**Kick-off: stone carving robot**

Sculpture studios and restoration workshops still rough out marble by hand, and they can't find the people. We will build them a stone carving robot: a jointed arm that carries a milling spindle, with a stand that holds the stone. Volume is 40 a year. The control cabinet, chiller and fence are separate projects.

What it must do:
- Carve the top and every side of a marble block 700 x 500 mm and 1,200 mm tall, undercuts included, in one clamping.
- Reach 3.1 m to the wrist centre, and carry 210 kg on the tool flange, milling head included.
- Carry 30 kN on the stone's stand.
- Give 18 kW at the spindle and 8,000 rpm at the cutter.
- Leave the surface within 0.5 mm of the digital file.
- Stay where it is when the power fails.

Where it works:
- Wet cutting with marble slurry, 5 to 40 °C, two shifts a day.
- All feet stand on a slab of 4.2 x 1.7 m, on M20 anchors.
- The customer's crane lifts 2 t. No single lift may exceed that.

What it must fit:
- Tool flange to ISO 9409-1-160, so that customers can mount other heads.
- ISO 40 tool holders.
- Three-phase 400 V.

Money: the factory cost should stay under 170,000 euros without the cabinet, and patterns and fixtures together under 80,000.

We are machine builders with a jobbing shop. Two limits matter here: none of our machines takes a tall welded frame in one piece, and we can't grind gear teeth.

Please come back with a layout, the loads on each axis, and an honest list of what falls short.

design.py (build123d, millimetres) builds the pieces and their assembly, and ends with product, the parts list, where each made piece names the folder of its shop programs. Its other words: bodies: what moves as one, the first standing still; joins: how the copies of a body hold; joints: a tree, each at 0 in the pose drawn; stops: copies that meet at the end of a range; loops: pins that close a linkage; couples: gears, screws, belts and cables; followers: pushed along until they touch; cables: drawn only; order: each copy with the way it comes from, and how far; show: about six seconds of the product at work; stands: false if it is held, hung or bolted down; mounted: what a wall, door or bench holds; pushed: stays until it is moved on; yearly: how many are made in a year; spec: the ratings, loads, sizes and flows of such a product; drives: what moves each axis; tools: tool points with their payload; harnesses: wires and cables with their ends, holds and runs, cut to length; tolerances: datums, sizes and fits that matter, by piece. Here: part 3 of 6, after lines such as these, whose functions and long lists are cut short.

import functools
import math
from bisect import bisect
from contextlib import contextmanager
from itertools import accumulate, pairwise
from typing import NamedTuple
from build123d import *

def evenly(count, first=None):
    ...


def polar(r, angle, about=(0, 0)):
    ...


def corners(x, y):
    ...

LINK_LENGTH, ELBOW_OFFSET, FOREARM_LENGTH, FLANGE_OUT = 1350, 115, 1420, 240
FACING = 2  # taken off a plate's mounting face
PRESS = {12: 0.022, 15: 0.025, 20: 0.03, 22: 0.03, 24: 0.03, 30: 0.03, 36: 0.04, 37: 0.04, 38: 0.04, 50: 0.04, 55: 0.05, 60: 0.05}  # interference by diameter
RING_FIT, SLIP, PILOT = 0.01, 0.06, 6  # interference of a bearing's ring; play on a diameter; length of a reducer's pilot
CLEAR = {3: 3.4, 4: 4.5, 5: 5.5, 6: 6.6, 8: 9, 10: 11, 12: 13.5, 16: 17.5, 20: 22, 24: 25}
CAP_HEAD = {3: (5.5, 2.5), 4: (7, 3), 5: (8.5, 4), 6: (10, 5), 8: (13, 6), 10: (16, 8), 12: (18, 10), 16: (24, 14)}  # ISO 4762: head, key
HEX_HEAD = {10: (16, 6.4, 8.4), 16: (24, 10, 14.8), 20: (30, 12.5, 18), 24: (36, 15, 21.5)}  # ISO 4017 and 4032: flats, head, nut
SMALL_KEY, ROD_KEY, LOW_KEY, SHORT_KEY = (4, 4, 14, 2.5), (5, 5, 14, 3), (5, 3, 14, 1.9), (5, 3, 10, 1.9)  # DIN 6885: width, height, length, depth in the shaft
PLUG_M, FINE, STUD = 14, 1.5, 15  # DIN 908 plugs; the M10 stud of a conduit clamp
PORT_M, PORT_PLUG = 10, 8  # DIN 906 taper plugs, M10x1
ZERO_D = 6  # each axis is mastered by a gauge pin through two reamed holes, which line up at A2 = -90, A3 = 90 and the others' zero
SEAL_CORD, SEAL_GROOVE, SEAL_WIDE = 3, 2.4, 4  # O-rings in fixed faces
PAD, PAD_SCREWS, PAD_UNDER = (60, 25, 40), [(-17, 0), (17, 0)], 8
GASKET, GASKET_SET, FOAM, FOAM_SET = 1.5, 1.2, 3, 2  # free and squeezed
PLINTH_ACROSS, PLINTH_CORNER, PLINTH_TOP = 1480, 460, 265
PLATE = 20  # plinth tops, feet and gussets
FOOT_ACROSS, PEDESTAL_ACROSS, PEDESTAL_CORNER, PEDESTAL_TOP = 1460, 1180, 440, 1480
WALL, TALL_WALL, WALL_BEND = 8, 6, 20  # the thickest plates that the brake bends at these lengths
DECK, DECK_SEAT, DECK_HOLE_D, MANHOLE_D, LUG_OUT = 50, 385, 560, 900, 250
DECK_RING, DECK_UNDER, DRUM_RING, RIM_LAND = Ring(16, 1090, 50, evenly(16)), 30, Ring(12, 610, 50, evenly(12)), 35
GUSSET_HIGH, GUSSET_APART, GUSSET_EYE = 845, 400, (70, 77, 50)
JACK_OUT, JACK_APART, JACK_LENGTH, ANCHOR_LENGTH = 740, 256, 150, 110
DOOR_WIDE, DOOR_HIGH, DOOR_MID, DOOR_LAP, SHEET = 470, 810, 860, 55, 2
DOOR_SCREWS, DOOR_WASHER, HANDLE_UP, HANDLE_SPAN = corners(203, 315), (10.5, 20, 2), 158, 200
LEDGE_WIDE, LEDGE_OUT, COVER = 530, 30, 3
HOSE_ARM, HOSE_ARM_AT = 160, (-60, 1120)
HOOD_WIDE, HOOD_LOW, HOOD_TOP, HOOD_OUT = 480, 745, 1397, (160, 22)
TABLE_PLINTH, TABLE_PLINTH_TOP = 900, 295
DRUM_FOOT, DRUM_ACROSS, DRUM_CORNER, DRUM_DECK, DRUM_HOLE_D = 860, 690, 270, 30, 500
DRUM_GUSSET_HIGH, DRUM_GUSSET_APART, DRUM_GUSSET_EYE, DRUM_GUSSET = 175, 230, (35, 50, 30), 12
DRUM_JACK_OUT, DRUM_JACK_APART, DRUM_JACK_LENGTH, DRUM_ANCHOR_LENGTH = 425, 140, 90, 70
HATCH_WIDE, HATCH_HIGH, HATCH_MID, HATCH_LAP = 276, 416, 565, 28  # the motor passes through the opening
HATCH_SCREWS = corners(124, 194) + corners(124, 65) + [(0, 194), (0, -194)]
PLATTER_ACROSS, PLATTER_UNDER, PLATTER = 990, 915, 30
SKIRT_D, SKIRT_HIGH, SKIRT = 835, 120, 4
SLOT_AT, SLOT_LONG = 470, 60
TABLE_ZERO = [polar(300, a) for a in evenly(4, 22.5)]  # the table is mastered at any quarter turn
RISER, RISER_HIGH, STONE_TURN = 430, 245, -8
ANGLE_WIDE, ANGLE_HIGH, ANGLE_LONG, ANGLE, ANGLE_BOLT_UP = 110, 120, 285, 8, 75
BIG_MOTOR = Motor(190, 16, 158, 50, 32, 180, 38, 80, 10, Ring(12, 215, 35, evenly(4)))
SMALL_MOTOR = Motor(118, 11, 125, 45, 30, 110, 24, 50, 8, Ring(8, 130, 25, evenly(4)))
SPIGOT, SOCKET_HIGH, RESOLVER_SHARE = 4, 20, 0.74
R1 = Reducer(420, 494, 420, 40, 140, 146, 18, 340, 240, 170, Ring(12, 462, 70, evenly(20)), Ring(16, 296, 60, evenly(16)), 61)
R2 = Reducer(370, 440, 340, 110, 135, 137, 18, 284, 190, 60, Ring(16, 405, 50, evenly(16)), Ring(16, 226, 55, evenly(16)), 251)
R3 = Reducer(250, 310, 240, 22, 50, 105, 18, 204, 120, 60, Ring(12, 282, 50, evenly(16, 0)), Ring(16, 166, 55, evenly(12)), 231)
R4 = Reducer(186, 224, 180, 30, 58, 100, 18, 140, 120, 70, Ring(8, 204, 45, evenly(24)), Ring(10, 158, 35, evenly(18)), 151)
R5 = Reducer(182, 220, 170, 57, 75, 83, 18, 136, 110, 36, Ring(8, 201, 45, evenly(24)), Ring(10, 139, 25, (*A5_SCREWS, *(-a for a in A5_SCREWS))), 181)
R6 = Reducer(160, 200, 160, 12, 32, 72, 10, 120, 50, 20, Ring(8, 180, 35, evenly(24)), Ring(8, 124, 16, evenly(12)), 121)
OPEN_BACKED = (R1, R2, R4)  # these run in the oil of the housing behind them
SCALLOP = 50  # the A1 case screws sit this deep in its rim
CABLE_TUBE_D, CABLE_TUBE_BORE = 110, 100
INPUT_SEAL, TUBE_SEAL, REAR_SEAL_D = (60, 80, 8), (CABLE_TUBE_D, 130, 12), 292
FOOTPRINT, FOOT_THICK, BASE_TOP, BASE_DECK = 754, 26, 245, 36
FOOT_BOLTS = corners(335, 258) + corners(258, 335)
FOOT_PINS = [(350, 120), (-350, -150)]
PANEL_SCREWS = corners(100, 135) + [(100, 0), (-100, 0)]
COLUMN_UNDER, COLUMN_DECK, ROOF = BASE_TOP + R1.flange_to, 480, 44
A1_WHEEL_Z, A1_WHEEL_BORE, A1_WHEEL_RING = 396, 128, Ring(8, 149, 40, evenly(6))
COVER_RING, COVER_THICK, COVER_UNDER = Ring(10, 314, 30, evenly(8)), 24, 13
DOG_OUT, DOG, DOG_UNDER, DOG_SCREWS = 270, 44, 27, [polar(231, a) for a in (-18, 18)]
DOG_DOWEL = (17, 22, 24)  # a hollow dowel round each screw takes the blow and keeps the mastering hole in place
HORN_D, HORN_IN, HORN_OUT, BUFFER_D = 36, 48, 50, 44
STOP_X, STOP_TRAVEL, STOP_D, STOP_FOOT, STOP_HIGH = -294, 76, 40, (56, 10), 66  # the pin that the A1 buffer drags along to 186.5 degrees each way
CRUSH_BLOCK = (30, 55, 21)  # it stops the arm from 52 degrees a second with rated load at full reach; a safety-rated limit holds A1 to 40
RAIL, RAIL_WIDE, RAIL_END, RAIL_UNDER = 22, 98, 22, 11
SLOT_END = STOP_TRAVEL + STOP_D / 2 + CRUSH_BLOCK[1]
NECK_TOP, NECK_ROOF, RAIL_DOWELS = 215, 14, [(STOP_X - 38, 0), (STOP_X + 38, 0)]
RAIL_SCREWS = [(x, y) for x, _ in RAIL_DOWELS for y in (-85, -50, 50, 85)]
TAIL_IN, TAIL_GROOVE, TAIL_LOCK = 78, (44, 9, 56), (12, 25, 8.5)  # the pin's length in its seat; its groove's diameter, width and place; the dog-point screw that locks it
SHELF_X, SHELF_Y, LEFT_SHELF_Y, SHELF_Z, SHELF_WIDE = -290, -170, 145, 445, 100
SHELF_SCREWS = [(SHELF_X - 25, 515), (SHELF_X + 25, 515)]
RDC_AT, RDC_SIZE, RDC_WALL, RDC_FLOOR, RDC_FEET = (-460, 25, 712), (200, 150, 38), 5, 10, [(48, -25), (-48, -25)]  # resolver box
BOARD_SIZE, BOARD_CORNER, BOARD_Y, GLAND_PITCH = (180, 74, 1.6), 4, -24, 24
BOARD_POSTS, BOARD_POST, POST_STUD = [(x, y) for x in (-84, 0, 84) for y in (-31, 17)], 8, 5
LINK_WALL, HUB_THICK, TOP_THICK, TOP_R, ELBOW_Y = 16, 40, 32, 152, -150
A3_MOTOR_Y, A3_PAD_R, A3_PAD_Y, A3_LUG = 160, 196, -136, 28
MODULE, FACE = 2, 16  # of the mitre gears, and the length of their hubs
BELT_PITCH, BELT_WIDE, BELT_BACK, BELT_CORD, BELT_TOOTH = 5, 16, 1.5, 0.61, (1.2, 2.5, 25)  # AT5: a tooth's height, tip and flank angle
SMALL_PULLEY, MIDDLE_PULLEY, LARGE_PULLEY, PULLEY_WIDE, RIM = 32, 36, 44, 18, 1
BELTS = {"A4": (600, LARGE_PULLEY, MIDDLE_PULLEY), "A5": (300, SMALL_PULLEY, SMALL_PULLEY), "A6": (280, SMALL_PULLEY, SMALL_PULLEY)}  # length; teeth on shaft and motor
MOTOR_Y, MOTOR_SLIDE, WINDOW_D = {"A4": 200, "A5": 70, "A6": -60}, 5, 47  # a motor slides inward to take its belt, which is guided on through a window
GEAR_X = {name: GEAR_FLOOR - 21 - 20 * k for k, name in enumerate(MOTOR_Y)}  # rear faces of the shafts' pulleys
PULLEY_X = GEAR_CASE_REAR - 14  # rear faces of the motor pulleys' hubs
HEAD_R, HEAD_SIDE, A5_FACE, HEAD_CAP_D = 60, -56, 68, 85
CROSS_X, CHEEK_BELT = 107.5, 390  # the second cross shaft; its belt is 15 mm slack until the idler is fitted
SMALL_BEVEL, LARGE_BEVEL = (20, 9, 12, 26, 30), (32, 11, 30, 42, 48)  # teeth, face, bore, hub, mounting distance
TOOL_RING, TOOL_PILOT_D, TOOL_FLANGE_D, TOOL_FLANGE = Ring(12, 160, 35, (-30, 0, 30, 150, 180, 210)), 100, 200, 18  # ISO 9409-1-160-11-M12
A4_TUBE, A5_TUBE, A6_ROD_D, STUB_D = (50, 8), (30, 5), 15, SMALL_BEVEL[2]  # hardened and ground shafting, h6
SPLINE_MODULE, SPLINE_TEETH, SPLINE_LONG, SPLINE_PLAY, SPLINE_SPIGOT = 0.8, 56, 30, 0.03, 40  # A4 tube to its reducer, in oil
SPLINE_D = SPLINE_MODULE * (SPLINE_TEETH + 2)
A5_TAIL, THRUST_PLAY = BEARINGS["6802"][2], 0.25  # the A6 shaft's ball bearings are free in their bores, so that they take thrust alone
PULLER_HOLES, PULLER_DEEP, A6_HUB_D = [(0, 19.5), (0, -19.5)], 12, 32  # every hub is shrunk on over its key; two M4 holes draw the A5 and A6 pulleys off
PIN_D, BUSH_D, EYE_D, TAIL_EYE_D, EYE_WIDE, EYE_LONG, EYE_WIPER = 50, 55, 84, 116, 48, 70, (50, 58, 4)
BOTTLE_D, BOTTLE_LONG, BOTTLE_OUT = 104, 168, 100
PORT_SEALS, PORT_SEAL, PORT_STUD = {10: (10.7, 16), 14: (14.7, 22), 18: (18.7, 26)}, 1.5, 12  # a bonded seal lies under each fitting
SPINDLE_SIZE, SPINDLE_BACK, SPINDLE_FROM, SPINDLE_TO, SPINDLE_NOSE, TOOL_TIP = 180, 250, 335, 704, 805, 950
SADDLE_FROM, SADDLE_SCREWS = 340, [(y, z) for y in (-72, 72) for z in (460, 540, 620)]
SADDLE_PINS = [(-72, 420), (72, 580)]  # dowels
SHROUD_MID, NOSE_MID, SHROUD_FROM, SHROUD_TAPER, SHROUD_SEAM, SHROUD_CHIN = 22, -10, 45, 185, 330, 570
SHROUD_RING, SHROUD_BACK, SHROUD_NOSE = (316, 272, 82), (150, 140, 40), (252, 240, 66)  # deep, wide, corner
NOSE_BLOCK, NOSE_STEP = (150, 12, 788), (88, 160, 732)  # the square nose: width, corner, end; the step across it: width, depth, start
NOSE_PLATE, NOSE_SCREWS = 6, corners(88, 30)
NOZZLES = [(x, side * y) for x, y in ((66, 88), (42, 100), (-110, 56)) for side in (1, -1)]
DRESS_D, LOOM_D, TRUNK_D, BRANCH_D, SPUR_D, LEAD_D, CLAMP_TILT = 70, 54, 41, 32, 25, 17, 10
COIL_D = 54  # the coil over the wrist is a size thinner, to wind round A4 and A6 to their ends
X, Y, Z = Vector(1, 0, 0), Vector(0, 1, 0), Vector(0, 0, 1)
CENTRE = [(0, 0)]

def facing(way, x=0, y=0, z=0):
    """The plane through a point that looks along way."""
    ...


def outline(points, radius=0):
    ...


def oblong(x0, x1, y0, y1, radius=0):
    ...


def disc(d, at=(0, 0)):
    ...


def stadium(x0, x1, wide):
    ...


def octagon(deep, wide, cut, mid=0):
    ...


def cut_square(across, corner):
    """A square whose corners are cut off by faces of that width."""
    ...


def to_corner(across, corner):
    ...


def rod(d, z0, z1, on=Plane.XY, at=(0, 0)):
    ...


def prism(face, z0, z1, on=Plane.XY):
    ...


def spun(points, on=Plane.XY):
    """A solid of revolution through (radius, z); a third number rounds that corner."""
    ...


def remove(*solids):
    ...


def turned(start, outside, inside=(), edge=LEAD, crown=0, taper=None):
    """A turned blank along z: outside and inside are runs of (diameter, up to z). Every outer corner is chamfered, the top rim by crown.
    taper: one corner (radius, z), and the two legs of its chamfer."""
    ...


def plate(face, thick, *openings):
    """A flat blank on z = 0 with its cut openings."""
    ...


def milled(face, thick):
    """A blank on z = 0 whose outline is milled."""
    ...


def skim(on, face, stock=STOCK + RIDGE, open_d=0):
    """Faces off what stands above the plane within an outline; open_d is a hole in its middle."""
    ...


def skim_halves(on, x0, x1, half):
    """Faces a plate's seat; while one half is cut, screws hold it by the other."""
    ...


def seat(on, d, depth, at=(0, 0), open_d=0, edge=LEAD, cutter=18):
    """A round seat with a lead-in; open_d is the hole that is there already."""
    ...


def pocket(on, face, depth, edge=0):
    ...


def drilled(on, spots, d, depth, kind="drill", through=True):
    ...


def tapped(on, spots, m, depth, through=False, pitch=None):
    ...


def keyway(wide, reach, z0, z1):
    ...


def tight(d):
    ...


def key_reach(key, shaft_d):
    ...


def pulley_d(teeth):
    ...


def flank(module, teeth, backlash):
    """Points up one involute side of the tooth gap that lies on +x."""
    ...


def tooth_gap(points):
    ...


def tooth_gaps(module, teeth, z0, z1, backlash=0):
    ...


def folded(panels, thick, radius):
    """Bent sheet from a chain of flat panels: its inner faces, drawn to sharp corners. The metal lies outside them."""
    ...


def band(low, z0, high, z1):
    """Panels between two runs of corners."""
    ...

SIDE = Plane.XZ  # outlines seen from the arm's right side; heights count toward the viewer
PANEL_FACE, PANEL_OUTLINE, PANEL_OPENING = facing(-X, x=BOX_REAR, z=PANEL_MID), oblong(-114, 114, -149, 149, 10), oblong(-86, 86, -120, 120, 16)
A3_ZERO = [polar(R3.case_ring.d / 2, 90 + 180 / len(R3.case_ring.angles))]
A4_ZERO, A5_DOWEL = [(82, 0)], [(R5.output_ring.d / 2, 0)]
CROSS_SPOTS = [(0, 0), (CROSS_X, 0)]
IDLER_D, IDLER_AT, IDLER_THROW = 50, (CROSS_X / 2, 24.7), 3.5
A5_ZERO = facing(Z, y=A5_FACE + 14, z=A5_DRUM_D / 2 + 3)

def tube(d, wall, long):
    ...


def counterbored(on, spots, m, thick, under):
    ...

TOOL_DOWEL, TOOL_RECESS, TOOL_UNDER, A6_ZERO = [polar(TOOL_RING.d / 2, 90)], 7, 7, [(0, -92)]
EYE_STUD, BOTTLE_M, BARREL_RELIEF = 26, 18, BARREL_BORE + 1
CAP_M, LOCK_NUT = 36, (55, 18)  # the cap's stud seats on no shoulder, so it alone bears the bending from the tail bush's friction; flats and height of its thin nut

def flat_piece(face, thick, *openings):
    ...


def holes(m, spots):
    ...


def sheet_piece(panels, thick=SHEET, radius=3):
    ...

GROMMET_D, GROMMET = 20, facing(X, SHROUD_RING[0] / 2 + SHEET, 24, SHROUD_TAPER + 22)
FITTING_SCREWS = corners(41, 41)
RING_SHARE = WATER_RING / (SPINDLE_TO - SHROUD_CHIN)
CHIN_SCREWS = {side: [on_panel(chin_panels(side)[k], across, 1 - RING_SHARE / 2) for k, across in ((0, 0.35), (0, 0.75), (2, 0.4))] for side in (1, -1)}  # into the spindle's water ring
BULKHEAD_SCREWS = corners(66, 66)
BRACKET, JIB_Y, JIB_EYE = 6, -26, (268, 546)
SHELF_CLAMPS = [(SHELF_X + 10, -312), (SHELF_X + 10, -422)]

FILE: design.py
def make_conduit_shelf():
    x0, x1, y = SHELF_X - SHELF_WIDE / 2, SHELF_X + SHELF_WIDE / 2, SHELF_Y - BRACKET
    with BuildPart() as shelf:
        folded([[(x0, -465, SHELF_Z), (x1, -465, SHELF_Z), (x1, y, SHELF_Z), (x0, y, SHELF_Z)], [(x0, y, SHELF_Z), (x1, y, SHELF_Z), (x1, y, 535), (x0, y, 535)]], BRACKET, 8)
        remove(*(rod(CLEAR[10], 0, 200, SIDE, at) for at in SHELF_SCREWS))
        remove(*(rod(CLEAR[10], SHELF_Z - BRACKET, SHELF_Z, at=at) for at in SHELF_CLAMPS))
    return shelf.part


DOG_NOSE, A1_ZERO = facing(X, DOG_OUT, z=DOG / 2), (28, 30)


def make_stop_dog():
    """Carries the A1 stop's horn under the reducer's rim."""
    side = [(DOG_OUT, 35), polar(254, 24), polar(215, 25), polar(216, 8)]
    with BuildPart() as dog:
        milled(outline(side + [(x, -y) for x, y in side[::-1]], 10), DOG)
        counterbored(Plane.XY.offset(DOG), DOG_SCREWS, 16, DOG, DOG_UNDER)
        seat(DOG_NOSE, HORN_D, HORN_IN)
        drilled(facing(-Z), DOG_SCREWS, tight(DOG_DOWEL[1]), DOG_DOWEL[2] / 2 + 1, "ream", False)
        drilled(facing(X, DOG_OUT, *A1_ZERO), CENTRE, ZERO_D, 60, "ream")
    return dog.part


def make_stop_horn():
    with BuildPart() as horn:
        turned(-HORN_IN, [(HORN_D + PRESS[HORN_D], HORN_OUT)], edge=1)
    return horn.part


def make_cable_guard():
    """Keeps the cables off the steel rim of the A1 tube, and roofs the seal round it"""
    with BuildPart() as guard:
        turned(-20, [(CABLE_TUBE_BORE + 0.08, 0), (TUBE_SEAL[1] + 6, 10)], [(CABLE_TUBE_BORE - 6, 10)], edge=1, taper=((CABLE_TUBE_BORE / 2 - 3, 10), 5, 9))
    return guard.part


RAIL_ENDS = [facing(Y * s, STOP_X, s * (SLOT_END + RAIL_END), RAIL / 2) for s in (1, -1)]


def make_stop_rail():
    """Its stepped slot keeps the stop pin captive on the base, with a crush block in each end."""
    top, (foot_d, foot) = Plane.XY.offset(RAIL), STOP_FOOT
    strip = lambda wide, half, radius: oblong(STOP_X - wide / 2, STOP_X + wide / 2, -half, half, radius)
    with BuildPart() as rail:
        milled(strip(RAIL_WIDE, SLOT_END + RAIL_END, 12), RAIL)
        pocket(facing(-Z), strip(foot_d + 1, SLOT_END, 10), foot)
        pocket(top, strip(STOP_D + 0.4, SLOT_END, 10), RAIL - foot + 0.5)
        counterbored(top, RAIL_SCREWS, 10, RAIL, RAIL_UNDER)
        drilled(top, RAIL_DOWELS, 12.03, RAIL, "ream")
        for end in RAIL_ENDS:
            drilled(end, CENTRE, CLEAR[6], RAIL_END)
    return rail.part


def make_crush_block():
    """y = 0 lies on the end of the rail's slot; the step in its face takes the stop pin's foot."""
    (wide, long, high), (foot_d, foot) = CRUSH_BLOCK, STOP_FOOT
    side = [(wide / 2, -long), (wide / 2, -5), (wide / 2 - 5, 0)]
    with BuildPart() as block:
        milled(outline(side + [(-x, y) for x, y in side[::-1]], 2), high)
        skim(facing(-Z, z=foot), oblong(-wide, wide, long - (foot_d - STOP_D) / 2 - 0.5, long + 14, 9), foot)
        tapped(facing(Y, z=high / 2), CENTRE, 6, 15)
    return block.part


def make_stop_pad():
    long, wide, thick = PAD
    with BuildPart() as pad:
        milled(oblong(-long / 2, long / 2, -wide / 2, wide / 2, 3), thick)
        counterbored(Plane.XY.offset(thick), PAD_SCREWS, 6, thick, PAD_UNDER)
    return pad.part


def make_stop_pin():
    foot_d, foot = STOP_FOOT
    with BuildPart() as pin:
        turned(0, [(foot_d, foot - 0.4), (STOP_D, STOP_HIGH)], edge=1)
    return pin.part


PANEL, PANEL_FITTING, MOTOR_SOCKET_AT, DATA_SOCKET_AT = 6, (0, -55), (0, 95), (60, 30)
# One M6 screw for each earth lug, on a pad that is masked from paint
PANEL_EARTHS, DECK_EARTH, DRUM_EARTHS, PLINTH_EARTH, EARTH_RING = [(-60, 30), (-80, -20)], (-540, 180), [(390, 160), (140, 390), (0, 390)], (390, 410), 1.5
MOTOR_SOCKET_SCREWS, SOCKET_SEAL, SOCKET_THREAD = corners(65, 16), 18, 20  # heavy-duty housing 24 B; M20x1.5 on the M23 sockets


def make_connector_panel():
    with BuildPart() as panel:
        plate(PANEL_OUTLINE, PANEL, disc(DRESS_D, PANEL_FITTING), Pos(*MOTOR_SOCKET_AT) * oblong(-56, 56, -18, 18, 3), *holes(6, PANEL_SCREWS))
        tapped(facing(Z, *PANEL_FITTING, PANEL), FITTING_SCREWS, 5, PANEL, True)
        tapped(facing(Z, *MOTOR_SOCKET_AT, PANEL), MOTOR_SOCKET_SCREWS, 4, PANEL, True)
        tapped(facing(Z, *DATA_SOCKET_AT, PANEL), CENTRE, SOCKET_THREAD, PANEL, True, FINE)
        tapped(Plane.XY.offset(PANEL), PANEL_EARTHS, 6, PANEL, True)
    return panel.part


def make_panel_gasket():
    return flat_piece(PANEL_OUTLINE, GASKET, PANEL_OPENING, *holes(6, PANEL_SCREWS))


BOARD_Z, RDC_CORNER, LID, LID_RIM = RDC_FLOOR + BOARD_POST, 27, 8, 1.5
RDC_LID_SCREWS = corners(RDC_SIZE[0] / 2 - 6.5, RDC_SIZE[1] / 2 - 6.5)
GLAND_WALL, GLANDS = facing(Y, y=RDC_SIZE[1] / 2, z=BOARD_Z + 5), [(GLAND_PITCH * k, 0) for k in range(3, -4, -1)]


def rdc_outline(inset, radius):
    x, y = RDC_SIZE[0] / 2 - inset, RDC_SIZE[1] / 2 - inset
    return oblong(-x, x, -y, y, radius)


def make_resolver_box():
    top = Plane.XY.offset(RDC_SIZE[2])
    with BuildPart() as box:
        milled(rdc_outline(0, 6), RDC_SIZE[2])
        pocket(top, rdc_outline(RDC_WALL, RDC_CORNER - RDC_WALL), RDC_SIZE[2] - RDC_FLOOR)
        drilled(Plane.XY.offset(RDC_FLOOR), RDC_FEET, CLEAR[6], RDC_FLOOR)
        tapped(facing(Z, y=BOARD_Y, z=RDC_FLOOR), BOARD_POSTS, 3, POST_STUD + 1)
        tapped(top, RDC_LID_SCREWS, 4, 10)
        tapped(GLAND_WALL, GLANDS, 12, RDC_WALL + 1, True, FINE)
    return box.part


def make_box_lid():
    """Its rim stands on the box and sets the squeeze of the gasket."""
    with BuildPart() as lid:
        milled(rdc_outline(0, 6), LID)
        pocket(facing(-Z), rdc_outline(LID_RIM, RDC_CORNER - LID_RIM), FOAM_SET)
        drilled(Plane.XY.offset(LID), RDC_LID_SCREWS, CLEAR[4], LID)
    return lid.part


def make_box_gasket():
    """Closed-cell foam with an adhesive back."""
    outer, inner = (rdc_outline(inset, RDC_CORNER - inset) for inset in (LID_RIM + 0.3, 9))
    return flat_piece(outer, FOAM, inner)


def make_resolver_board():
    """Excites the six resolvers, digitises their signals and keeps the arm's calibration"""
    long, wide, thick = BOARD_SIZE
    return flat_piece(oblong(-long / 2, long / 2, -wide / 2, wide / 2, BOARD_CORNER), thick, *(disc(3.2, at) for at in BOARD_POSTS))


# ======== Pedestal and table

def quarter_wall(across, corner, high, thick, radius=WALL_BEND):
    """The side that looks along +x, with half of each cut corner."""
    ring = cut_square(across - 2 * thick, corner - 2 * thick * math.tan(math.pi / 8))
    half = (ring[0][0] + ring[0][1]) / 2
    run = [(half, -half), ring[7], ring[0], (half, half)]
    folded(band(run, 0, run, high), thick, radius)


def on_corners(out, sideways=(0,)):
    return [polar(math.hypot(out, s), a + math.degrees(math.atan2(s, out))) for a in evenly(4) for s in sideways]


JACKS, ANCHORS = on_corners(JACK_OUT, (-JACK_APART / 2, JACK_APART / 2)), on_corners(JACK_OUT)
DRUM_JACKS, DRUM_ANCHORS = on_corners(DRUM_JACK_OUT, (-DRUM_JACK_APART / 2, DRUM_JACK_APART / 2)), on_corners(DRUM_JACK_OUT)
WALL_FROM, DRUM_FROM, DRUM_TOP = PLINTH_TOP + PLATE, TABLE_PLINTH_TOP + PLATE, PLATTER_UNDER - R2.flange_from + DRUM_DECK
WALL_HIGH, DRUM_HIGH = PEDESTAL_TOP + FACING - DECK - WALL_FROM, DRUM_TOP - DRUM_DECK - DRUM_FROM
WALL_FACE = facing(X, PEDESTAL_ACROSS / 2, z=DOOR_MID - WALL_FROM)
DRUM_FACE = facing(X, DRUM_ACROSS / 2, z=HATCH_MID - DRUM_FROM)


def inside_walls(across, corner, thick):
    return outline(cut_square(across - 2 * thick, corner - 2 * thick * math.tan(math.pi / 8)), WALL_BEND + 2)


def make_plinth_wall():
    with BuildPart() as wall:
        quarter_wall(PLINTH_ACROSS, PLINTH_CORNER, PLINTH_TOP, WALL)
    return wall.part


def make_anchor_lug():
    """Welded inside a plinth; it takes an M20 anchor that is cast into the slab"""
    return flat_piece(oblong(-80, 0, -70, 70), PLATE, disc(24, (-40, 0)))


def make_plinth_top():
    with BuildPart() as top:
        plate(inside_walls(PLINTH_ACROSS, PLINTH_CORNER, WALL), PLATE, disc(MANHOLE_D))
        tapped(Plane.XY.offset(PLATE), ANCHORS, 20, PLATE, True)
    return top.part


def make_pedestal_foot():
    with BuildPart() as foot:
        plate(outline(cut_square(FOOT_ACROSS, PEDESTAL_CORNER), 10), PLATE, disc(MANHOLE_D), *(disc(24, at) for at in ANCHORS))
        tapped(Plane.XY.offset(PLATE), JACKS, 20, PLATE, True)
    return foot.part


def make_pedestal_wall():
    with BuildPart() as wall:
        quarter_wall(PEDESTAL_ACROSS, PEDESTAL_CORNER, WALL_HIGH, TALL_WALL)
    return wall.part


def make_door_wall():
    x, y = DOOR_WIDE / 2 - DOOR_LAP, DOOR_HIGH / 2 - DOOR_LAP
    with BuildPart() as wall:
        add(make_pedestal_wall())
        remove(prism(oblong(-x, x, -y, y, 40), -TALL_WALL, 0, WALL_FACE))
        remove(*(rod(CLEAR[10], -TALL_WALL, 0, WALL_FACE, at) for at in DOOR_SCREWS))
    return wall.part


def make_vent_wall():
    """The hood keeps spray out of its vent slots"""
    with BuildPart() as wall:
        add(make_pedestal_wall())
        remove(*(prism(Pos(0, y) * stadium(-130, 130, 40), -TALL_WALL, 0, WALL_FACE) for y in range(80, 400, 90)))
    return wall.part


def make_pedestal_rim():
    with BuildPart() as rim:
        plate(inside_walls(PEDESTAL_ACROSS, PEDESTAL_CORNER, TALL_WALL), PLATE, disc(DECK_RING.d - 2 * RIM_LAND))
        tapped(Plane.XY.offset(PLATE), DECK_RING.spots, DECK_RING.m, PLATE, True)
    return rim.part


def make_pedestal_deck():
    """The robot's seat is faced out to the rear edge, where water runs off."""
    top = Plane.XY.offset(DECK - FACING)
    with BuildPart() as deck:
        plate(outline(cut_square(PEDESTAL_ACROSS, PEDESTAL_CORNER), WALL_BEND + TALL_WALL), DECK, disc(DECK_HOLE_D))
        skim_halves(top, -PEDESTAL_ACROSS / 2 - 10, DECK_SEAT, DECK_SEAT)
        tapped(top, FOOT_BOLTS, 24, DECK - FACING, True)
        tapped(top, [DECK_EARTH], 6, 12)
        counterbored(Plane.XY.offset(DECK), DECK_RING.spots, DECK_RING.m, DECK, DECK_UNDER)
        drilled(top, FOOT_PINS, tight(20), DECK - FACING, "ream")
    return deck.part


def gusset(out, high, eye, thick):
    return flat_piece(outline([(0, 0), (out, 0), (out, 12), (12, high), (0, high)]), thick, disc(eye[2], eye[:2]))


def make_pedestal_gusset():
    return gusset(to_corner(FOOT_ACROSS - PEDESTAL_ACROSS, 0) - 6, GUSSET_HIGH, GUSSET_EYE, PLATE)


HANDLE_FEET = [(-HANDLE_SPAN / 2, HANDLE_UP), (HANDLE_SPAN / 2, HANDLE_UP)]


def make_access_panel():
    return flat_piece(oblong(-DOOR_WIDE / 2, DOOR_WIDE / 2, -DOOR_HIGH / 2, DOOR_HIGH / 2, 6), COVER, *holes(10, DOOR_SCREWS), *holes(8, HANDLE_FEET))


def make_drip_ledge():
    """z = 0 lies on the wall."""
    x = LEDGE_WIDE / 2
    return sheet_piece([[(-x, 22, COVER), (x, 22, COVER), (x, 0, COVER), (-x, 0, COVER)], [(-x, 0, COVER), (x, 0, COVER), (x, -14, LEDGE_OUT), (-x, -14, LEDGE_OUT)]], COVER, 4)


def make_vent_hood():
    """z = 0 lies on the wall, y = 0 at its open lower end."""
    x, high, (low, top) = HOOD_WIDE / 2 - COVER, HOOD_TOP - HOOD_LOW, HOOD_OUT
    sides = [[(s, 0, 0), (s, 0, low), (s, high, top), (s, high, 0)] for s in (-x, x)]
    return sheet_piece([sides[0], [*sides[0][1:3], *sides[1][2:0:-1]], sides[1]], COVER, 4)


def make_hood_roof():
    return flat_piece(oblong(-HOOD_WIDE / 2, HOOD_WIDE / 2, 0, HOOD_OUT[1] + 8), COVER)


def make_hose_arm():
    with BuildPart() as arm:
        turned(0, [(34, HOSE_ARM)], edge=1)
        tapped(Plane.XY.offset(HOSE_ARM), CENTRE, 10, 18)
    return arm.part


def make_table_plinth_wall():
    half = TABLE_PLINTH / 2 - WALL
    run = [(half, 0), (half, half), (0, half)]
    return sheet_piece(band(run, 0, run, TABLE_PLINTH_TOP), WALL, WALL_BEND)


def make_table_plinth_top():
    half = TABLE_PLINTH / 2 - WALL
    with BuildPart() as top:
        plate(oblong(-half, half, -half, half, WALL_BEND + 2), PLATE, disc(DRUM_HOLE_D))
        tapped(Plane.XY.offset(PLATE), DRUM_ANCHORS, 20, PLATE, True)
        tapped(Plane.XY.offset(PLATE), [PLINTH_EARTH], 6, 11)
    return top.part


def make_drum_foot():
    with BuildPart() as foot:
        plate(outline(cut_square(DRUM_FOOT, DRUM_CORNER), 10), PLATE, disc(DRUM_HOLE_D), *(disc(24, at) for at in DRUM_ANCHORS))
        tapped(Plane.XY.offset(PLATE), DRUM_JACKS, 20, PLATE, True)
        tapped(Plane.XY.offset(PLATE), DRUM_EARTHS, 6, 11)
    return foot.part


def make_drum_wall():
    with BuildPart() as wall:
        quarter_wall(DRUM_ACROSS, DRUM_CORNER, DRUM_HIGH, WALL)
    return wall.part


HATCH_OUTLINE, HATCH_OPENING = (outline(corners(HATCH_WIDE / 2 - lap, HATCH_HIGH / 2 - lap), radius) for lap, radius in ((0, 6), (HATCH_LAP, 20)))


def make_hatch_wall():
    with BuildPart() as wall:
        add(make_drum_wall())
        remove(prism(HATCH_OPENING, -WALL, 0, DRUM_FACE))
        tapped(DRUM_FACE, HATCH_SCREWS, 6, WALL, True)
    return wall.part


HATCH_SOCKETS, HATCH_EARTH = [(-35, -5), (35, -45)], (60, -110)


def make_hatch():
    with BuildPart() as hatch:
        plate(HATCH_OUTLINE, PANEL, *holes(6, HATCH_SCREWS))
        tapped(Plane.XY.offset(PANEL), HATCH_SOCKETS, SOCKET_THREAD, PANEL, True, FINE)
        tapped(Plane.XY.offset(PANEL), [HATCH_EARTH], 6, PANEL, True)
    return hatch.part


def make_hatch_gasket():
    return flat_piece(HATCH_OUTLINE, GASKET, HATCH_OPENING, *holes(6, HATCH_SCREWS))


def make_drum_rim():
    with BuildPart() as rim:
        plate(inside_walls(DRUM_ACROSS, DRUM_CORNER, WALL), PLATE, disc(DRUM_RING.d - 2 * RIM_LAND))
        tapped(Plane.XY.offset(PLATE), DRUM_RING.spots, DRUM_RING.m, PLATE, True)
    return rim.part


def make_drum_deck():
    """The reducer is screwed to it from below, and the two are lowered into the drum together."""
    under, half = facing(-Z, z=FACING), R2.flange_d / 2 + 4
    with BuildPart() as deck:
        plate(outline(cut_square(DRUM_ACROSS, DRUM_CORNER), WALL_BEND + WALL), DRUM_DECK, disc(R2.body_d - 8))
        skim_halves(under, -half, half, half)
        seat(under, R2.body_d, DRUM_DECK - FACING, open_d=R2.body_d - 10)
        tapped(under, R2.case_ring.spots, 16, DRUM_DECK - FACING, True)
        drilled(Plane.XY.offset(DRUM_DECK), DRUM_RING.spots, CLEAR[DRUM_RING.m], DRUM_DECK)
        drilled(Plane.XY.offset(DRUM_DECK), TABLE_ZERO[:1], 2 * ZERO_D, 15, "ream", False)
    return deck.part


def make_drum_gusset():
    return gusset(to_corner(DRUM_FOOT - DRUM_ACROSS, 0) - 6, DRUM_GUSSET_HIGH, DRUM_GUSSET_EYE, DRUM_GUSSET)


PLATTER_SEAT = 14


def make_platter():
    """Eight sides, with a clamping slot toward each corner."""
    slot = stadium(SLOT_AT - SLOT_LONG / 2, SLOT_AT + SLOT_LONG / 2, 18)
    with BuildPart() as platter:
        plate(outline([polar(PLATTER_ACROSS / 2 / math.cos(math.pi / 8), a) for a in evenly(8, 0)], 10), PLATTER)
        counterbored(Plane.XY.offset(PLATTER), R2.output_ring.spots, 16, PLATTER, PLATTER_SEAT)
        skim(facing(-Z, z=FACING), disc(R2.body_d + 10), FACING)
        seat(facing(-Z, z=FACING), R2.pilot_d, PILOT + 1)
        drilled(Plane.XY.offset(PLATTER), TABLE_ZERO, 2 * ZERO_D, PLATTER, "ream")
        drilled(OUTPUT_VENT.offset(PLATTER - PILOT), CENTRE, PORT_M + 2, PLATTER)
        for a in evenly(8, 0):
            pocket(Plane.XY.offset(PLATTER), Rot(0, 0, a) * slot, PLATTER)
    return platter.part


def make_skirt():
    return tube(SKIRT_D, SKIRT, SKIRT_HIGH)


ANGLE_HOLE = SLOT_AT - RISER / 2


def make_angle_bracket():
    """x = 0 lies on the riser and z = 0 on the platter."""
    y, t = ANGLE_WIDE / 2, ANGLE
    with BuildPart() as bracket:
        folded([[(ANGLE_LONG, -y, t), (ANGLE_LONG, y, t), (t, y, t), (t, -y, t)], [(t, -y, t), (t, y, t), (t, y, ANGLE_HIGH), (t, -y, ANGLE_HIGH)]], t, 10)
        remove(prism(stadium(130, ANGLE_HOLE, 18), 0, t), rod(18, 0, t, facing(X), (0, ANGLE_BOLT_UP)))
    return bracket.part


def make_angle_rib():
    return flat_piece(outline([(14, 0), (110, 0), (110, 6), (6, 90), (0, 90), (0, 14)]), ANGLE)


# ======== Bought parts

def hexagon(flats):
    return outline([polar(flats / math.sqrt(3), a) for a in evenly(6, 0)])


def make_cap_screw(m, length):
    head, key = CAP_HEAD[m]
    with BuildPart() as screw:
        turned(-length, [(m, 0), (head, m)], edge=0)
        remove(prism(hexagon(key), 0.45 * m, m))
    return screw.part


def make_hex_bolt(m, length):
    flats, high, _ = HEX_HEAD[m]
    with BuildPart() as bolt:
        extrude(hexagon(flats), high, dir=Z)
        add(rod(m, -length, 0))
    return bolt.part


def make_nut(m):
    flats, _, high = HEX_HEAD[m]
    return flat_piece(hexagon(flats), high, disc(m))


def make_pin(d, z0, z1):
    with BuildPart() as pin:
        turned(z0, [(d, z1)], edge=0.6)
    return pin.part


def make_diamond_pin():
    """Its two lands stand square to the line to the round pin, along which it gives 0.2 mm each way."""
    with BuildPart() as pin:
        turned(0, [(20, 30), (19.97, 50)], taper=((19.97 / 2, 50), 5, 1.4))
        remove(prism(disc(30) - outline([(7, 0), (0, 12.6), (-7, 0), (0, -12.6)]), 30, 50))
    return pin.part


def make_key(key):
    wide, high, long, _ = key
    return flat_piece(stadium((wide - long) / 2, (long - wide) / 2, wide), high)


def raceway(bore, outside, wide, play=0):
    r, deep = bore / 2 + 0.16 * (outside - bore), 0.06 * (outside - bore)
    return [(r + play, wide), (r + play, 0.75 * wide), (r + play - deep, wide / 2), (r + play, 0.25 * wide), (r + play, 0)]


def make_inner_ring(bore, outside, wide):
    with BuildPart() as ring:
        add(spun([(bore / 2, 0), (bore / 2, wide), *raceway(bore, outside, wide)]))
    return ring.part


def make_outer_ring(bore, outside, wide):
    """With its balls and seals."""
    with BuildPart() as ring:
        add(spun([(outside / 2, 0), (outside / 2, wide), *raceway(bore, outside, wide, 0.03)]))
    return ring.part


def make_sleeve(bore, outside, wide, play=0):
    return tube(outside, (outside - bore - play) / 2, wide)


def make_taper_plug():
    with BuildPart() as plug:
        turned(-PORT_PLUG, [(PORT_M, 0)])
        remove(prism(hexagon(5), -PORT_PLUG / 2, 0))
    return plug.part


def make_lock_screw():
    m, long, dog_d = TAIL_LOCK
    with BuildPart() as screw:
        turned(-long, [(dog_d, m / 2 - long), (m, 0)])
        remove(prism(hexagon(6), -8, 0))
    return screw.part


def make_lip_seal(bore, outside, wide):
    r, out = bore / 2, outside / 2
    with BuildPart() as seal:
        add(spun([(r + 1, 0), (out, 0), (out, wide), (out - 1, wide), (out - 1, 0.3 * wide), (r + 2.4, 0.3 * wide), (r + 2.4, 0.9 * wide), (r + 1, 0.9 * wide), (r, 0.7 * wide)]))
    return seal.part


def make_o_ring(bore, cord):
    with BuildPart() as ring:
        Torus((bore + cord) / 2, cord / 2)
    return ring.part


def make_eye_bush():
    return tube(BUSH_D + PRESS[BUSH_D], (BUSH_D + PRESS[BUSH_D] - PIN_D) / 2, EYE_WIDE - 2 * EYE_WIPER[2])

def make_cup_seal(bore, outside, wide, flare=0.4):
    """Its lips look along z. They are drawn free, and press on both walls when it is fitted."""
    r, out, fork = bore / 2, outside / 2, wide / 2
    with BuildPart() as seal:
        add(spun([(r, 0), (out, 0), (out, fork), (out + flare, wide), (out - 1, wide), ((r + out) / 2, fork), (r + 1, wide), (r - flare, wide), (r, fork)]))
    return seal.part


GREASE_D = 8  # thread, major diameter
GREASE_DEEP = 5.5  # length of the thread
GREASE_AF = 9  # hexagon, across flats
GREASE_BODY = 3  # height of the hexagon
GREASE_ANGLE = 0  # the head's lean from the thread's axis
GREASE_Z = 3  # height at which the head's axis leaves the thread's
GREASE_OUT = 0  # along the head's axis to its foot
GREASE_HEAD = 6.5  # diameter of the head's bead, which the coupler grips


def make_grease_nipple():
    lean = math.radians(GREASE_ANGLE)
    along = (math.sin(lean), 0, math.cos(lean))
    with BuildPart() as nipple:
        Cylinder(GREASE_D / 2, GREASE_DEEP, align=(Align.CENTER, Align.CENTER, Align.MAX))
        chamfer(nipple.edges().group_by(Axis.Z)[0], 0.6)
        with BuildSketch():
            RegularPolygon(GREASE_AF / 2, 6, major_radius=False, rotation=30)  # a flat faces +x
        extrude(amount=GREASE_BODY)
        with BuildSketch(Plane(origin=(0, 0, GREASE_Z), x_dir=(along[2], 0, -along[0]), z_dir=(0, -1, 0))):  # half the head
            f = GREASE_OUT
            Polygon((0, 0), (3, 0), (3, f), (2.45, f + 1.4), (2.45, f + 2.8), (GREASE_HEAD / 2, f + 3.8), (GREASE_HEAD / 2, f + 4.9), (1.6, f + 7.5), (0, f + 7.5), align=None)
        revolve(axis=Axis((0, 0, GREASE_Z), along))
        with Locations(Plane(origin=(0, 0, GREASE_Z), x_dir=(along[2], 0, -along[0]), z_dir=along).offset(GREASE_OUT + 7.5)):
            Cylinder(1, 1, mode=Mode.SUBTRACT)
            with Locations((0, 0, -0.9)):
                Sphere(0.9)  # the ball that closes it
        with Locations((0, 0, -GREASE_DEEP)):
            Cylinder(1.25, GREASE_DEEP + GREASE_Z, align=(Align.CENTER, Align.CENTER, Align.MIN), mode=Mode.SUBTRACT)
    return nipple.part


def make_lock_nut():
    return flat_piece(hexagon(LOCK_NUT[0]), LOCK_NUT[1], disc(CAP_M))


def make_plug():
    with BuildPart() as plug:
        turned(-10, [(PLUG_M, 0), (19, 3)])
        remove(prism(hexagon(6), -3, 3))
    return plug.part


def make_valve(high):
    with BuildPart() as valve:
        turned(-PORT_STUD, [(PLUG_M, 0), (16, high)], crown=2)
        extrude(hexagon(22), 6, dir=Z)
    return valve.part


def make_breather():
    with BuildPart() as breather:
        turned(-8, [(8, 0), (10, 10)], crown=2)
        extrude(hexagon(12), 4, dir=Z)
        remove(rod(4, -8, 8))
    return breather.part


def make_bonded_seal():
    return tube(11, 2.15, 1)


def make_end_cap(d):
    with BuildPart() as cap:
        turned(-9, [(d, 0)], [(d - 5, -2), (0, 0)])
    return cap.part


def motor_body(size, z0, z1):
    return prism(outline(octagon(size, size, 0.32 * size), 5), z0, z1)


def motor_socket(m, kind):
    """The mouth of the M23 power or resolver socket."""
    share, z = (1, m.brake / 2 - 4) if kind == "power" else (RESOLVER_SHARE, m.brake + m.resolver / 2)
    return facing(Y, y=share * m.size / 2 + SOCKET_HIGH, z=-m.stator - z)


def socket_on(mouth, high=SOCKET_HIGH):
    add(rod(26, -high - 1, 0, mouth))
    remove(prism(disc(22) - disc(17), -12, 0, mouth))


def make_motor_stator(m):
    with BuildPart() as stator:
        add(motor_body(m.size, -m.stator, -m.flange))
        add(prism(outline(octagon(m.size, m.size, 0.06 * m.size)), -m.flange, 0))
        add(rod(m.spigot_d - SLIP, 0, SPIGOT))
        remove(rod(m.shaft_d + 0.08, -m.stator, SPIGOT), rod(0.5 * m.size + 2, 20 - m.stator, -30))
        remove(*(rod(m.ring.m + 2, -m.flange, 0, at=at) for at in m.ring.spots))
    return stator.part


def make_motor_rotor(m):
    """Shaft and key, magnet drum, brake disc and resolver rotor."""
    back = -m.stator - m.brake
    with BuildPart() as rotor:
        turned(back - 16, [(m.shaft_d + 10, back - 2), (m.shaft_d, -m.stator - 16), (0.6 * m.size, -m.stator - 8), (m.shaft_d, 20.1 - m.stator), (0.5 * m.size, -30.1), (m.shaft_d, m.shaft)])
        add(prism(oblong(0, m.shaft_d / 2 + 3, -m.key / 2, m.key / 2), 0.25 * m.shaft, m.shaft - 4))
    return rotor.part


def make_motor_brake(m):
    with BuildPart() as brake:
        add(motor_body(m.size, -m.stator - m.brake, -m.stator))
        remove(rod(m.shaft_d + 2, -m.stator - m.brake, -m.stator), rod(0.6 * m.size + 4, -m.stator - 16.3, -m.stator))
        socket_on(motor_socket(m, "power"))
    return brake.part


def make_motor_resolver(m):
    front = -m.stator - m.brake
    with BuildPart() as resolver:
        add(motor_body(RESOLVER_SHARE * m.size, front - m.resolver, front))
        chamfer(resolver.faces().sort_by(Axis.Z)[0].edges(), 2)
        add(rod(0.22 * m.size, front - m.resolver - 6, front - m.resolver))
        remove(rod(m.shaft_d + 11, front - 18, front))
        socket_on(motor_socket(m, "resolver"))
    return resolver.part


def races(r):
    """Where a reducer's two main bearings start, their width and their bore."""
    wide = round(r.length / 11)
    return -r.head - 18 - wide, 12 - r.length, wide, r.core_d - 2 * wide


def case_seal(r):
    """The bore of the O-ring in a case's mounting face, and the height of its middle."""
    return (r.body_d + 2, -r.flange_from - SEAL_GROOVE / 2) if r in (R2, R5) else (r.rear_d + 2, SEAL_GROOVE / 2 - r.flange_to)


def make_case_seal(r):
    return make_o_ring(case_seal(r)[0], SEAL_CORD)


A1_DRAIN, OUTPUT_VENT = facing(Y, y=R1.body_d / 2, z=-32), facing(Z, 0, 33, PILOT)  # the lowest point of A1's oil, and the highest of the table's
ZERO_HOLES = {R3: A3_ZERO, R4: A4_ZERO, R6: A6_ZERO}


def make_reducer_case(r):
    front, rear, wide, bore = races(r)
    ring, (seal_d, seal_z) = r.case_ring, case_seal(r)
    with BuildPart() as case:
        turned(-r.length, [(r.rear_d - SLIP, -r.flange_to), (r.flange_d, -r.flange_from), (r.body_d - SLIP, -r.head - 1)],
               [(r.core_d, rear + wide), (bore + wide, front), (r.core_d, -r.head - 1)])
        remove(*(rod(CLEAR[ring.m], -r.flange_to, -r.flange_from, at=at) for at in ring.spots))
        remove(prism(disc(seal_d + 7) - disc(seal_d - 1), seal_z - SEAL_GROOVE / 2, seal_z + SEAL_GROOVE / 2))
        if r is R1:
            scallop = prism(stadium(ring.d / 2, r.flange_d, 32), -r.flange_from - SCALLOP, -r.flange_from)
            remove(*(Rot(0, 0, a) * scallop for a in ring.angles))
            tapped(Plane.XY.offset(-r.flange_from), DOG_SCREWS, 16, 38)
            for spot, play in zip(DOG_SCREWS, (SLIP, 0.5)):  # one dowel locates, and the other's seat takes up the pitch
                drilled(Plane.XY.offset(-r.flange_from), [spot], DOG_DOWEL[1] + play, DOG_DOWEL[2] / 2 + 1)
            tapped(A1_DRAIN, CENTRE, PORT_M, (r.body_d - r.core_d) / 2 + 1, True, 1)
        if r in ZERO_HOLES:
            drilled(Plane.XY, ZERO_HOLES[r], ZERO_D, r.flange_from + 10)
        if r not in OPEN_BACKED:
            add(prism(disc(r.core_d + 2) - disc(r.input_d + 0.1), -r.length, 4 - r.length))
        if r is R2:
            tapped(facing(-Z, z=-r.length), COVER_RING.spots, COVER_RING.m, 18)
            remove(prism(disc(REAR_SEAL_D + 7) - disc(REAR_SEAL_D - 1), -r.length, SEAL_GROOVE - r.length))
    return case.part


def make_main_bearing(r):
    _, _, wide, _ = races(r)
    return tube(r.core_d, wide, wide)


def make_output_seal(r):
    return make_lip_seal(r.core_d - 10, r.core_d, 8)


def output_depth(r):
    return r.head if r is R6 else {8: 16, 10: 17, 16: 29}[r.output_ring.m]


def sun_gear(r):
    """Front end of the input, and both faces of its first-stage gear."""
    return -round(0.4 * r.length), -round(0.5 * r.length), -round(0.65 * r.length)


def make_reducer_output(r):
    front, rear, wide, bore = races(r)
    tip, z1, z0 = sun_gear(r)
    with BuildPart() as output:
        turned(5 - r.length, [(r.core_d - 2, rear - 0.05), (bore - 0.1, front + wide + 0.05), (r.core_d - 10, -r.head), (r.body_d - 6, 0), (r.pilot_d - SLIP, PILOT)])
        remove(rod(r.input_d + 0.1, -r.length, tip + 1), rod(r.input_d + 18, z0 - 0.1, z1 + 0.1))
        if r is R1:
            end = BASE_TOP - COLUMN_DECK - 4
            add(spun([(0, end), (CABLE_TUBE_D / 2 - 2, end), (CABLE_TUBE_D / 2, end + 6), (CABLE_TUBE_D / 2, 0), (0, 0)]))
            remove(rod(CABLE_TUBE_BORE, end, PILOT))
            drilled(facing(X, r.body_d / 2, A1_ZERO[0], A1_ZERO[1] - r.flange_from), CENTRE, ZERO_D, 18)
        if r is R2:
            tapped(OUTPUT_VENT, CENTRE, PORT_M, PILOT - z1, True, 1)
        if r is R4:
            drilled(Plane.XY, A4_ZERO, ZERO_D, r.head)
        if r is R5:
            drilled(facing(Y, y=r.body_d / 2, z=A5_FACE - A5_ZERO.origin.Y), CENTRE, ZERO_D, 13)
            drilled(Plane.XY, A5_DOWEL, tight(12), r.head - 1)
        if r in (R4, R5):
            remove(rod(42, tip, PILOT))
        tapped(Plane.XY, r.output_ring.spots, r.output_ring.m, output_depth(r), True)
    return output.part


def keyed_stub(d, key, z0, z1):
    add(rod(d, z0, z1))
    add(prism(oblong(0, key_reach(key, d) - 0.2, -key[0] / 2, key[0] / 2), z0 + 2, z1 - 2))


def keyed_socket(d, wide, reach, z0, z1):
    remove(rod(d + 0.02, z0, z1), prism(oblong(0, reach, -wide / 2 - 0.01, wide / 2 + 0.01), z0, z1))


R6_FACE = FLANGE_OUT - TOOL_FLANGE
MOTOR_BACK = {R2: R2.length + COVER_THICK, R3: A3_MOTOR_Y - ELBOW_Y}


def make_reducer_input(r):
    tip, z1, z0 = sun_gear(r)
    end = -{R1: A1_WHEEL_Z - BASE_TOP, R4: R4.length, R5: R5.length - 0.5, R6: R6_FACE - CROSS_X - SMALL_BEVEL[4]}.get(r, MOTOR_BACK.get(r, 0) - 8)
    with BuildPart() as shaft:
        turned(end, [(r.input_d, z0), (r.input_d + 16, z1), (r.input_d, A5_FACE - LARGE_BEVEL[4] if r is R5 else tip)])
        if r is R1:
            add(rod(A1_WHEEL_BORE - 2 * RING_FIT, end - 8, end))
            remove(rod(CABLE_TUBE_D + 4, end - 8, tip))
            tapped(facing(-Z, z=end), A1_WHEEL_RING.spots, 8, 20)
        elif r is R4:
            remove(rod(SPLINE_D + 0.2, end, end + 30))
            add(tooth_gaps(SPLINE_MODULE, SPLINE_TEETH, end + 3, end + 30))
            remove(rod(SPLINE_D - 4 * SPLINE_MODULE, end, tip))
        elif r is R5:
            keyed_stub(LARGE_BEVEL[2], LOW_KEY, A5_FACE - LARGE_BEVEL[4], A5_FACE - LARGE_BEVEL[4] + FACE)
        elif r is R6:
            keyed_stub(SMALL_BEVEL[2], SMALL_KEY, end - FACE, end)
        else:
            keyed_socket(BIG_MOTOR.shaft_d, BIG_MOTOR.key, BIG_MOTOR.shaft_d / 2 + 3.3, end, end + BIG_MOTOR.shaft - 6)
    return shaft.part


def make_mitre_gear(size, key, bore=0):
    """The apex of the pitch cone is the origin; the hub lies toward +z."""
    (teeth, face, _, hub_d, mounting), bore = size, bore or size[2]
    cone = MODULE * teeth / math.sqrt(2)
    toe = 1 - face / cone
    at = lambda rise, share=1: (share * (cone + rise) / math.sqrt(2), share * (cone - rise) / math.sqrt(2))
    dish, back = mounting - FACE, at(-2.2 * MODULE)
    inner = at(-1.6 * MODULE, toe)
    back_cone = Plane((0, 0, cone * math.sqrt(2)), (1, 0, -1), (1, 0, 1))
    points = flank(MODULE, teeth * math.sqrt(2), 0.1 * MODULE)
    gap = Solid.make_loft([Plane(back_cone.origin * k, back_cone.x_dir, back_cone.z_dir) * tooth_gap([(k * x, k * y) for x, y in points]) for k in (toe - 0.1, 1.1)], True)
    with BuildPart() as gear:
        add(spun([(tight(bore) / 2, dish), (inner[0] - 2, dish), (inner[0] - 1, inner[1]), inner, at(MODULE, toe), at(MODULE), back, (hub_d / 2, back[1]), (hub_d / 2, mounting), (tight(bore) / 2, mounting)]))
        remove(*(Rot(0, 0, a) * gap for a in evenly(teeth)))
        keyway(key[0], key_reach(key, bore), 0, mounting)
    return gear.part


def make_pulley(teeth, bore, key_wide, reach, hub=0, puller_holes=(), set_back=0):
    """The two pulleys of a belt carry their rims on opposite sides: a motor's by its hub. set_back: how far the bore lies behind the teeth."""
    r, (high, tip, angle), long = pulley_d(teeth) / 2, BELT_TOOTH, hub + PULLEY_WIDE
    z0, z1 = (hub + RIM, long) if hub else (0, long - RIM)
    mouth = tip / 2 + high * math.tan(math.radians(angle))
    groove = prism(outline([(r - high, -tip / 2), (r, -mouth), (r, mouth), (r - high, tip / 2)]), z0, z1)
    with BuildPart() as pulley:
        turned(0, [(40, hub), (2 * r + 5, z0), (2 * r, long)] if hub else [(2 * r, z1), (2 * r + 5, long)], [(bore, long)], edge=0.3)
        remove(*(Rot(0, 0, a) * groove for a in evenly(teeth, 0)))
        if set_back:
            add(prism(disc(A6_HUB_D) - disc(bore), -set_back, 1))
            remove(rod(A6_HUB_D, long - set_back, long))
        keyway(key_wide, reach, -set_back, long)
        for spot in puller_holes:
            remove(rod(4, 0, PULLER_DEEP, at=spot))
    return pulley.part


def make_a4_pulley():
    return make_pulley(LARGE_PULLEY, tight(A4_TUBE[0]), LOW_KEY[0], key_reach(LOW_KEY, A4_TUBE[0]))


def make_a5_pulley():
    return make_pulley(SMALL_PULLEY, tight(A5_TUBE[0]), LOW_KEY[0], key_reach(LOW_KEY, A5_TUBE[0]), puller_holes=PULLER_HOLES)


def make_a6_pulley():
    """Its teeth reach over the end of the A5 tube, close to the needle bearings."""
    return make_pulley(SMALL_PULLEY, tight(A6_ROD_D), ROD_KEY[0], key_reach(ROD_KEY, A6_ROD_D), puller_holes=PULLER_HOLES, set_back=A5_TAIL)


def make_cheek_pulley():
    return make_pulley(SMALL_PULLEY, tight(STUB_D), SMALL_KEY[0], key_reach(SMALL_KEY, STUB_D))


def make_motor_pulley(axis):
    d = SMALL_MOTOR.shaft_d
    return make_pulley(BELTS[axis][2], tight(d), SMALL_MOTOR.key, d / 2 + 3.3, GEAR_X[axis] - RIM - PULLEY_X)


def make_belt(axis):
    """The back of a toothed belt round a shaft's pulley at the origin and a motor's along x; its teeth lie in the grooves"""
    def loop(grow):
        (r0, r1), apart = (pulley_d(teeth) / 2 + grow for teeth in BELTS[axis][1:]), abs(MOTOR_Y[axis])
        a = math.degrees(math.acos((r0 - r1) / apart))
        return wrapped([polar(r0, t) for t in (a, 180, -a)], [polar(r1, t, (apart, 0)) for t in (-a, 0, a)])
    return flat_piece(loop(BELT_BACK), BELT_WIDE, loop(0))


def make_cheek_belt():
    r, roller = pulley_d(SMALL_PULLEY) / 2, IDLER_D / 2 + BELT_BACK
    a = math.degrees(math.atan2(IDLER_AT[1], IDLER_AT[0]) + math.acos((r + roller) / math.hypot(*IDLER_AT)))
    loop = lambda grow: wrapped([polar(r + grow, t) for t in (a, 180, 270)], [polar(r + grow, t, CROSS_SPOTS[1]) for t in (270, 0, 180 - a)],
                                [polar(roller - grow, t, IDLER_AT) for t in (-a, -90, a - 180)])
    return flat_piece(loop(BELT_BACK), BELT_WIDE, loop(0))


def wrapped(*arcs):
    """The face within arcs through three points each and the lines between them."""
    return Face(Wire([edge for arc, after in pairwise([*arcs, arcs[0]]) for edge in (Edge.make_three_point_arc(*arc), Edge.make_line(arc[2], after[0]))]))


def make_accumulator():
    r = BOTTLE_D / 2
    with BuildPart() as bottle:
        add(spun([(0, -PORT_STUD), (BOTTLE_M / 2, -PORT_STUD), (BOTTLE_M / 2, 0), (17, 0), (17, 14), (r, 36, 38), (r, BOTTLE_LONG - 22, 38), (15, BOTTLE_LONG), (15, BOTTLE_LONG + 12), (0, BOTTLE_LONG + 12)]))
        remove(spun([(0, -PORT_STUD), (4, -PORT_STUD), (4, 18), (r - 5, 40, 32), (r - 5, BOTTLE_LONG - 26, 32), (0, BOTTLE_LONG - 4)]))
    return bottle.part


def make_pressure_gauge():
    with BuildPart() as gauge:
        turned(-10, [(10, 0), (16, 38), (52, 62)], [(0, 60), (46, 62)])
    return gauge.part


SPINDLE_PORTS = {port: facing(-Z, SHROUD_MID + x, y, SPINDLE_BACK - high) for port, (x, y, high) in
                 {"power": (0, 0, 18), "signal": (-44, 0, 14), "cool in": (-26, -44, 16), "cool out": (-26, 44, 16), "water": (22, -40, 16), "air": (22, 40, 16), "purge": (44, 0, 16)}.items()}
TAPER = [(12.7, SPINDLE_NOSE - 65), (22.2, SPINDLE_NOSE)]  # ISO 40 steep taper


def make_spindle_housing():
    nose, chin_top = ([Vector(x, y, z) for x, y in octagon(*size, mid)] for size, mid, z in ((SHROUD_NOSE, NOSE_MID, SPINDLE_TO), (SHROUD_RING, SHROUD_MID, SHROUD_CHIN)))
    rims = [outline([p + (q - p) * share for p, q in zip(nose, chin_top)], 8).outer_wire() for share in (RING_SHARE, 0)]
    (wide, corner, end), (step_wide, step_deep, start) = NOSE_BLOCK, NOSE_STEP
    with BuildPart() as housing:
        turned(SPINDLE_BACK, [(160, SPINDLE_FROM)], edge=3)
        add(prism(outline(corners(wide / 2, wide / 2), corner), SPINDLE_TO, end))
        add(prism(outline(corners(step_wide / 2, step_deep / 2), 4), start, SPINDLE_NOSE - 1))
        add(prism(outline(octagon(SPINDLE_SIZE, SPINDLE_SIZE, 8)), SPINDLE_FROM, 660))
        add(prism(outline(octagon(SPINDLE_SIZE, SPINDLE_SIZE, 24)), 660, SPINDLE_TO))
        add(Solid.make_loft(rims, True))
        for port, mouth in SPINDLE_PORTS.items():
            add(rod({"power": 40, "signal": 26}.get(port, 17), mouth.origin.Z - SPINDLE_BACK, 0, mouth))
        remove(rod(70.08, SPINDLE_FROM, SPINDLE_NOSE), rod(102, 400, 620))
        tapped(facing(X, SPINDLE_SIZE / 2), SADDLE_SCREWS, 12, 24)
        drilled(facing(X, SPINDLE_SIZE / 2), SADDLE_PINS, 12.02, 14)
        tapped(Plane.XY.offset(SPINDLE_TO), NOSE_SCREWS, 8, 16)
        tapped(Plane.XY.offset(SPINDLE_TO), NOZZLES, 10, 10, pitch=1)
        tapped(facing(-Z, z=SPINDLE_FROM), BULKHEAD_SCREWS, 8, 18)
        for on in CHIN_SCREWS[1] + CHIN_SCREWS[-1]:
            tapped(on, CENTRE, 5, 13)
    return housing.part


def make_spindle_shaft():
    with BuildPart() as shaft:
        turned(SPINDLE_FROM + 5, [(70, 400.1), (100, 619.9), (70, SPINDLE_NOSE)])
        remove(spun([(0, TAPER[0][1]), *TAPER, (0, SPINDLE_NOSE)]))
    return shaft.part


HOLDER_END, CUTTER_THREAD = SPINDLE_NOSE + 85, (20.96, 1.814)  # G 1/2


def make_tool_holder():
    z = SPINDLE_NOSE
    with BuildPart() as holder:
        add(spun([(0, TAPER[0][1]), *TAPER, (22.2, z + 2), (31.5, z + 2), (31.5, z + 14), (19, z + 16), (17, HOLDER_END), (0, HOLDER_END)]))
        remove(rod(CUTTER_THREAD[0], HOLDER_END - 18, HOLDER_END))
    return holder.part


def make_cutter():
    with BuildPart() as cutter:
        add(spun([(0, HOLDER_END), (15, HOLDER_END), (15, HOLDER_END + 12), (10, HOLDER_END + 16), (8, TOOL_TIP, 7), (0, TOOL_TIP)]))
        add(rod(CUTTER_THREAD[0], HOLDER_END - 14, HOLDER_END))
    return cutter.part


def make_nozzle():
    with BuildPart() as nozzle:
        add(spun([(2, -14), (5, -14), (5, 0), (10, 0), (10, 4), (8, 6), (12, 13, 6), (4, 27), (2, 27)]))
    return nozzle.part


def clamp_ring(d, tilt=0):
    return Plane(Pos(0, 0, d / 2 + 18) * Rot(0, tilt, 0) * facing(X).location)


def make_conduit_clamp(d, tilt=0, step=0):
    """A hinged ring on a stud; the conduit runs along x, and may go on in a smaller size."""
    on = clamp_ring(d, tilt)
    with BuildPart() as clamp:
        add(rod(d + 20, -15, 15, on))
        add(prism(oblong(-d / 2 - 20, d / 2 + 20, -9, 9, 3), -12, 12, on))
        add(prism(oblong(-14, 14, -17, 17, 4), 0, 18))
        add(rod(10, -STUD, 0))
        remove(rod(d, -30, 5, on), rod(step or d, 5, 30, on))
    return clamp.part


def make_conduit_fitting(d):
    with BuildPart() as fitting:
        plate(oblong(-50, 50, -50, 50, 9), 6, *holes(5, FITTING_SCREWS))
        turned(6, [(DRESS_D + 18, 22), (d + 12, 40)], edge=2)
        remove(rod(d, 0, 40))
    return fitting.part


def make_motor_socket():
    """A bulkhead housing with its insert, two locking levers and, behind the contacts, a block that seals on each cable's jacket."""
    with BuildPart() as socket:
        plate(oblong(-70, 70, -21.5, 21.5, 4), 4, *holes(4, MOTOR_SOCKET_SCREWS))
        extrude(oblong(-60, 60, -21.5, 21.5, 4), 58, dir=Z)
        extrude(oblong(-55, 55, -17, 17, 4), SOCKET_SEAL, dir=-Z)
        add([prism(oblong(-44, 44, y - 5, y + 5, 2), 26, 66) for y in (-26, 26)])
        remove(prism(oblong(-56, 56, -17.5, 17.5, 2), 40, 58))
    return socket.part


def make_panel_socket():
    with BuildPart() as socket:
        turned(-PANEL, [(SOCKET_THREAD, 0), (23, 28)], [(0, 16), (20, 28)])
        extrude(hexagon(25), 5, dir=Z)
    return socket.part


def make_gland():
    with BuildPart() as gland:
        turned(-8, [(12, 5.5), (16.7, 22)], [(6.5, 22)], crown=3)
        plate(hexagon(15), 3.5, disc(6.5))
    return gland.part


def make_grommet():
    r = GROMMET_D / 2
    with BuildPart() as grommet:
        add(spun([(0, -SHEET - 3), (r - 1, -SHEET - 3), (r + 0.8, -SHEET), (r, -SHEET), (r, 0), (r + 4, 0), (r + 3, 14, 5), (0, 14)]))
    return grommet.part


def make_board_post():
    with BuildPart() as post:
        extrude(hexagon(5.5), BOARD_POST, dir=Z)
        add(rod(3, -POST_STUD, 0))
        remove(rod(3, 2, BOARD_POST))
    return post.part


HANGER_D, HANGER_HALF = COIL_D + 6, 28
HANGER_EYE = HANGER_D / 2 + 28


def make_hanger_ring():
    """The conduit slides through it along z; the rope takes the eye on x."""
    with BuildPart() as ring:
        turned(-HANGER_HALF, [(HANGER_D + 26, HANGER_HALF)], [(HANGER_D, HANGER_HALF)], edge=3)
        add(prism(oblong(HANGER_D / 2 + 4, HANGER_EYE + 9, -10, 10, 6), -4, 4))
        remove(rod(6, -4, 4, at=(HANGER_EYE, 0)))
    return ring.part
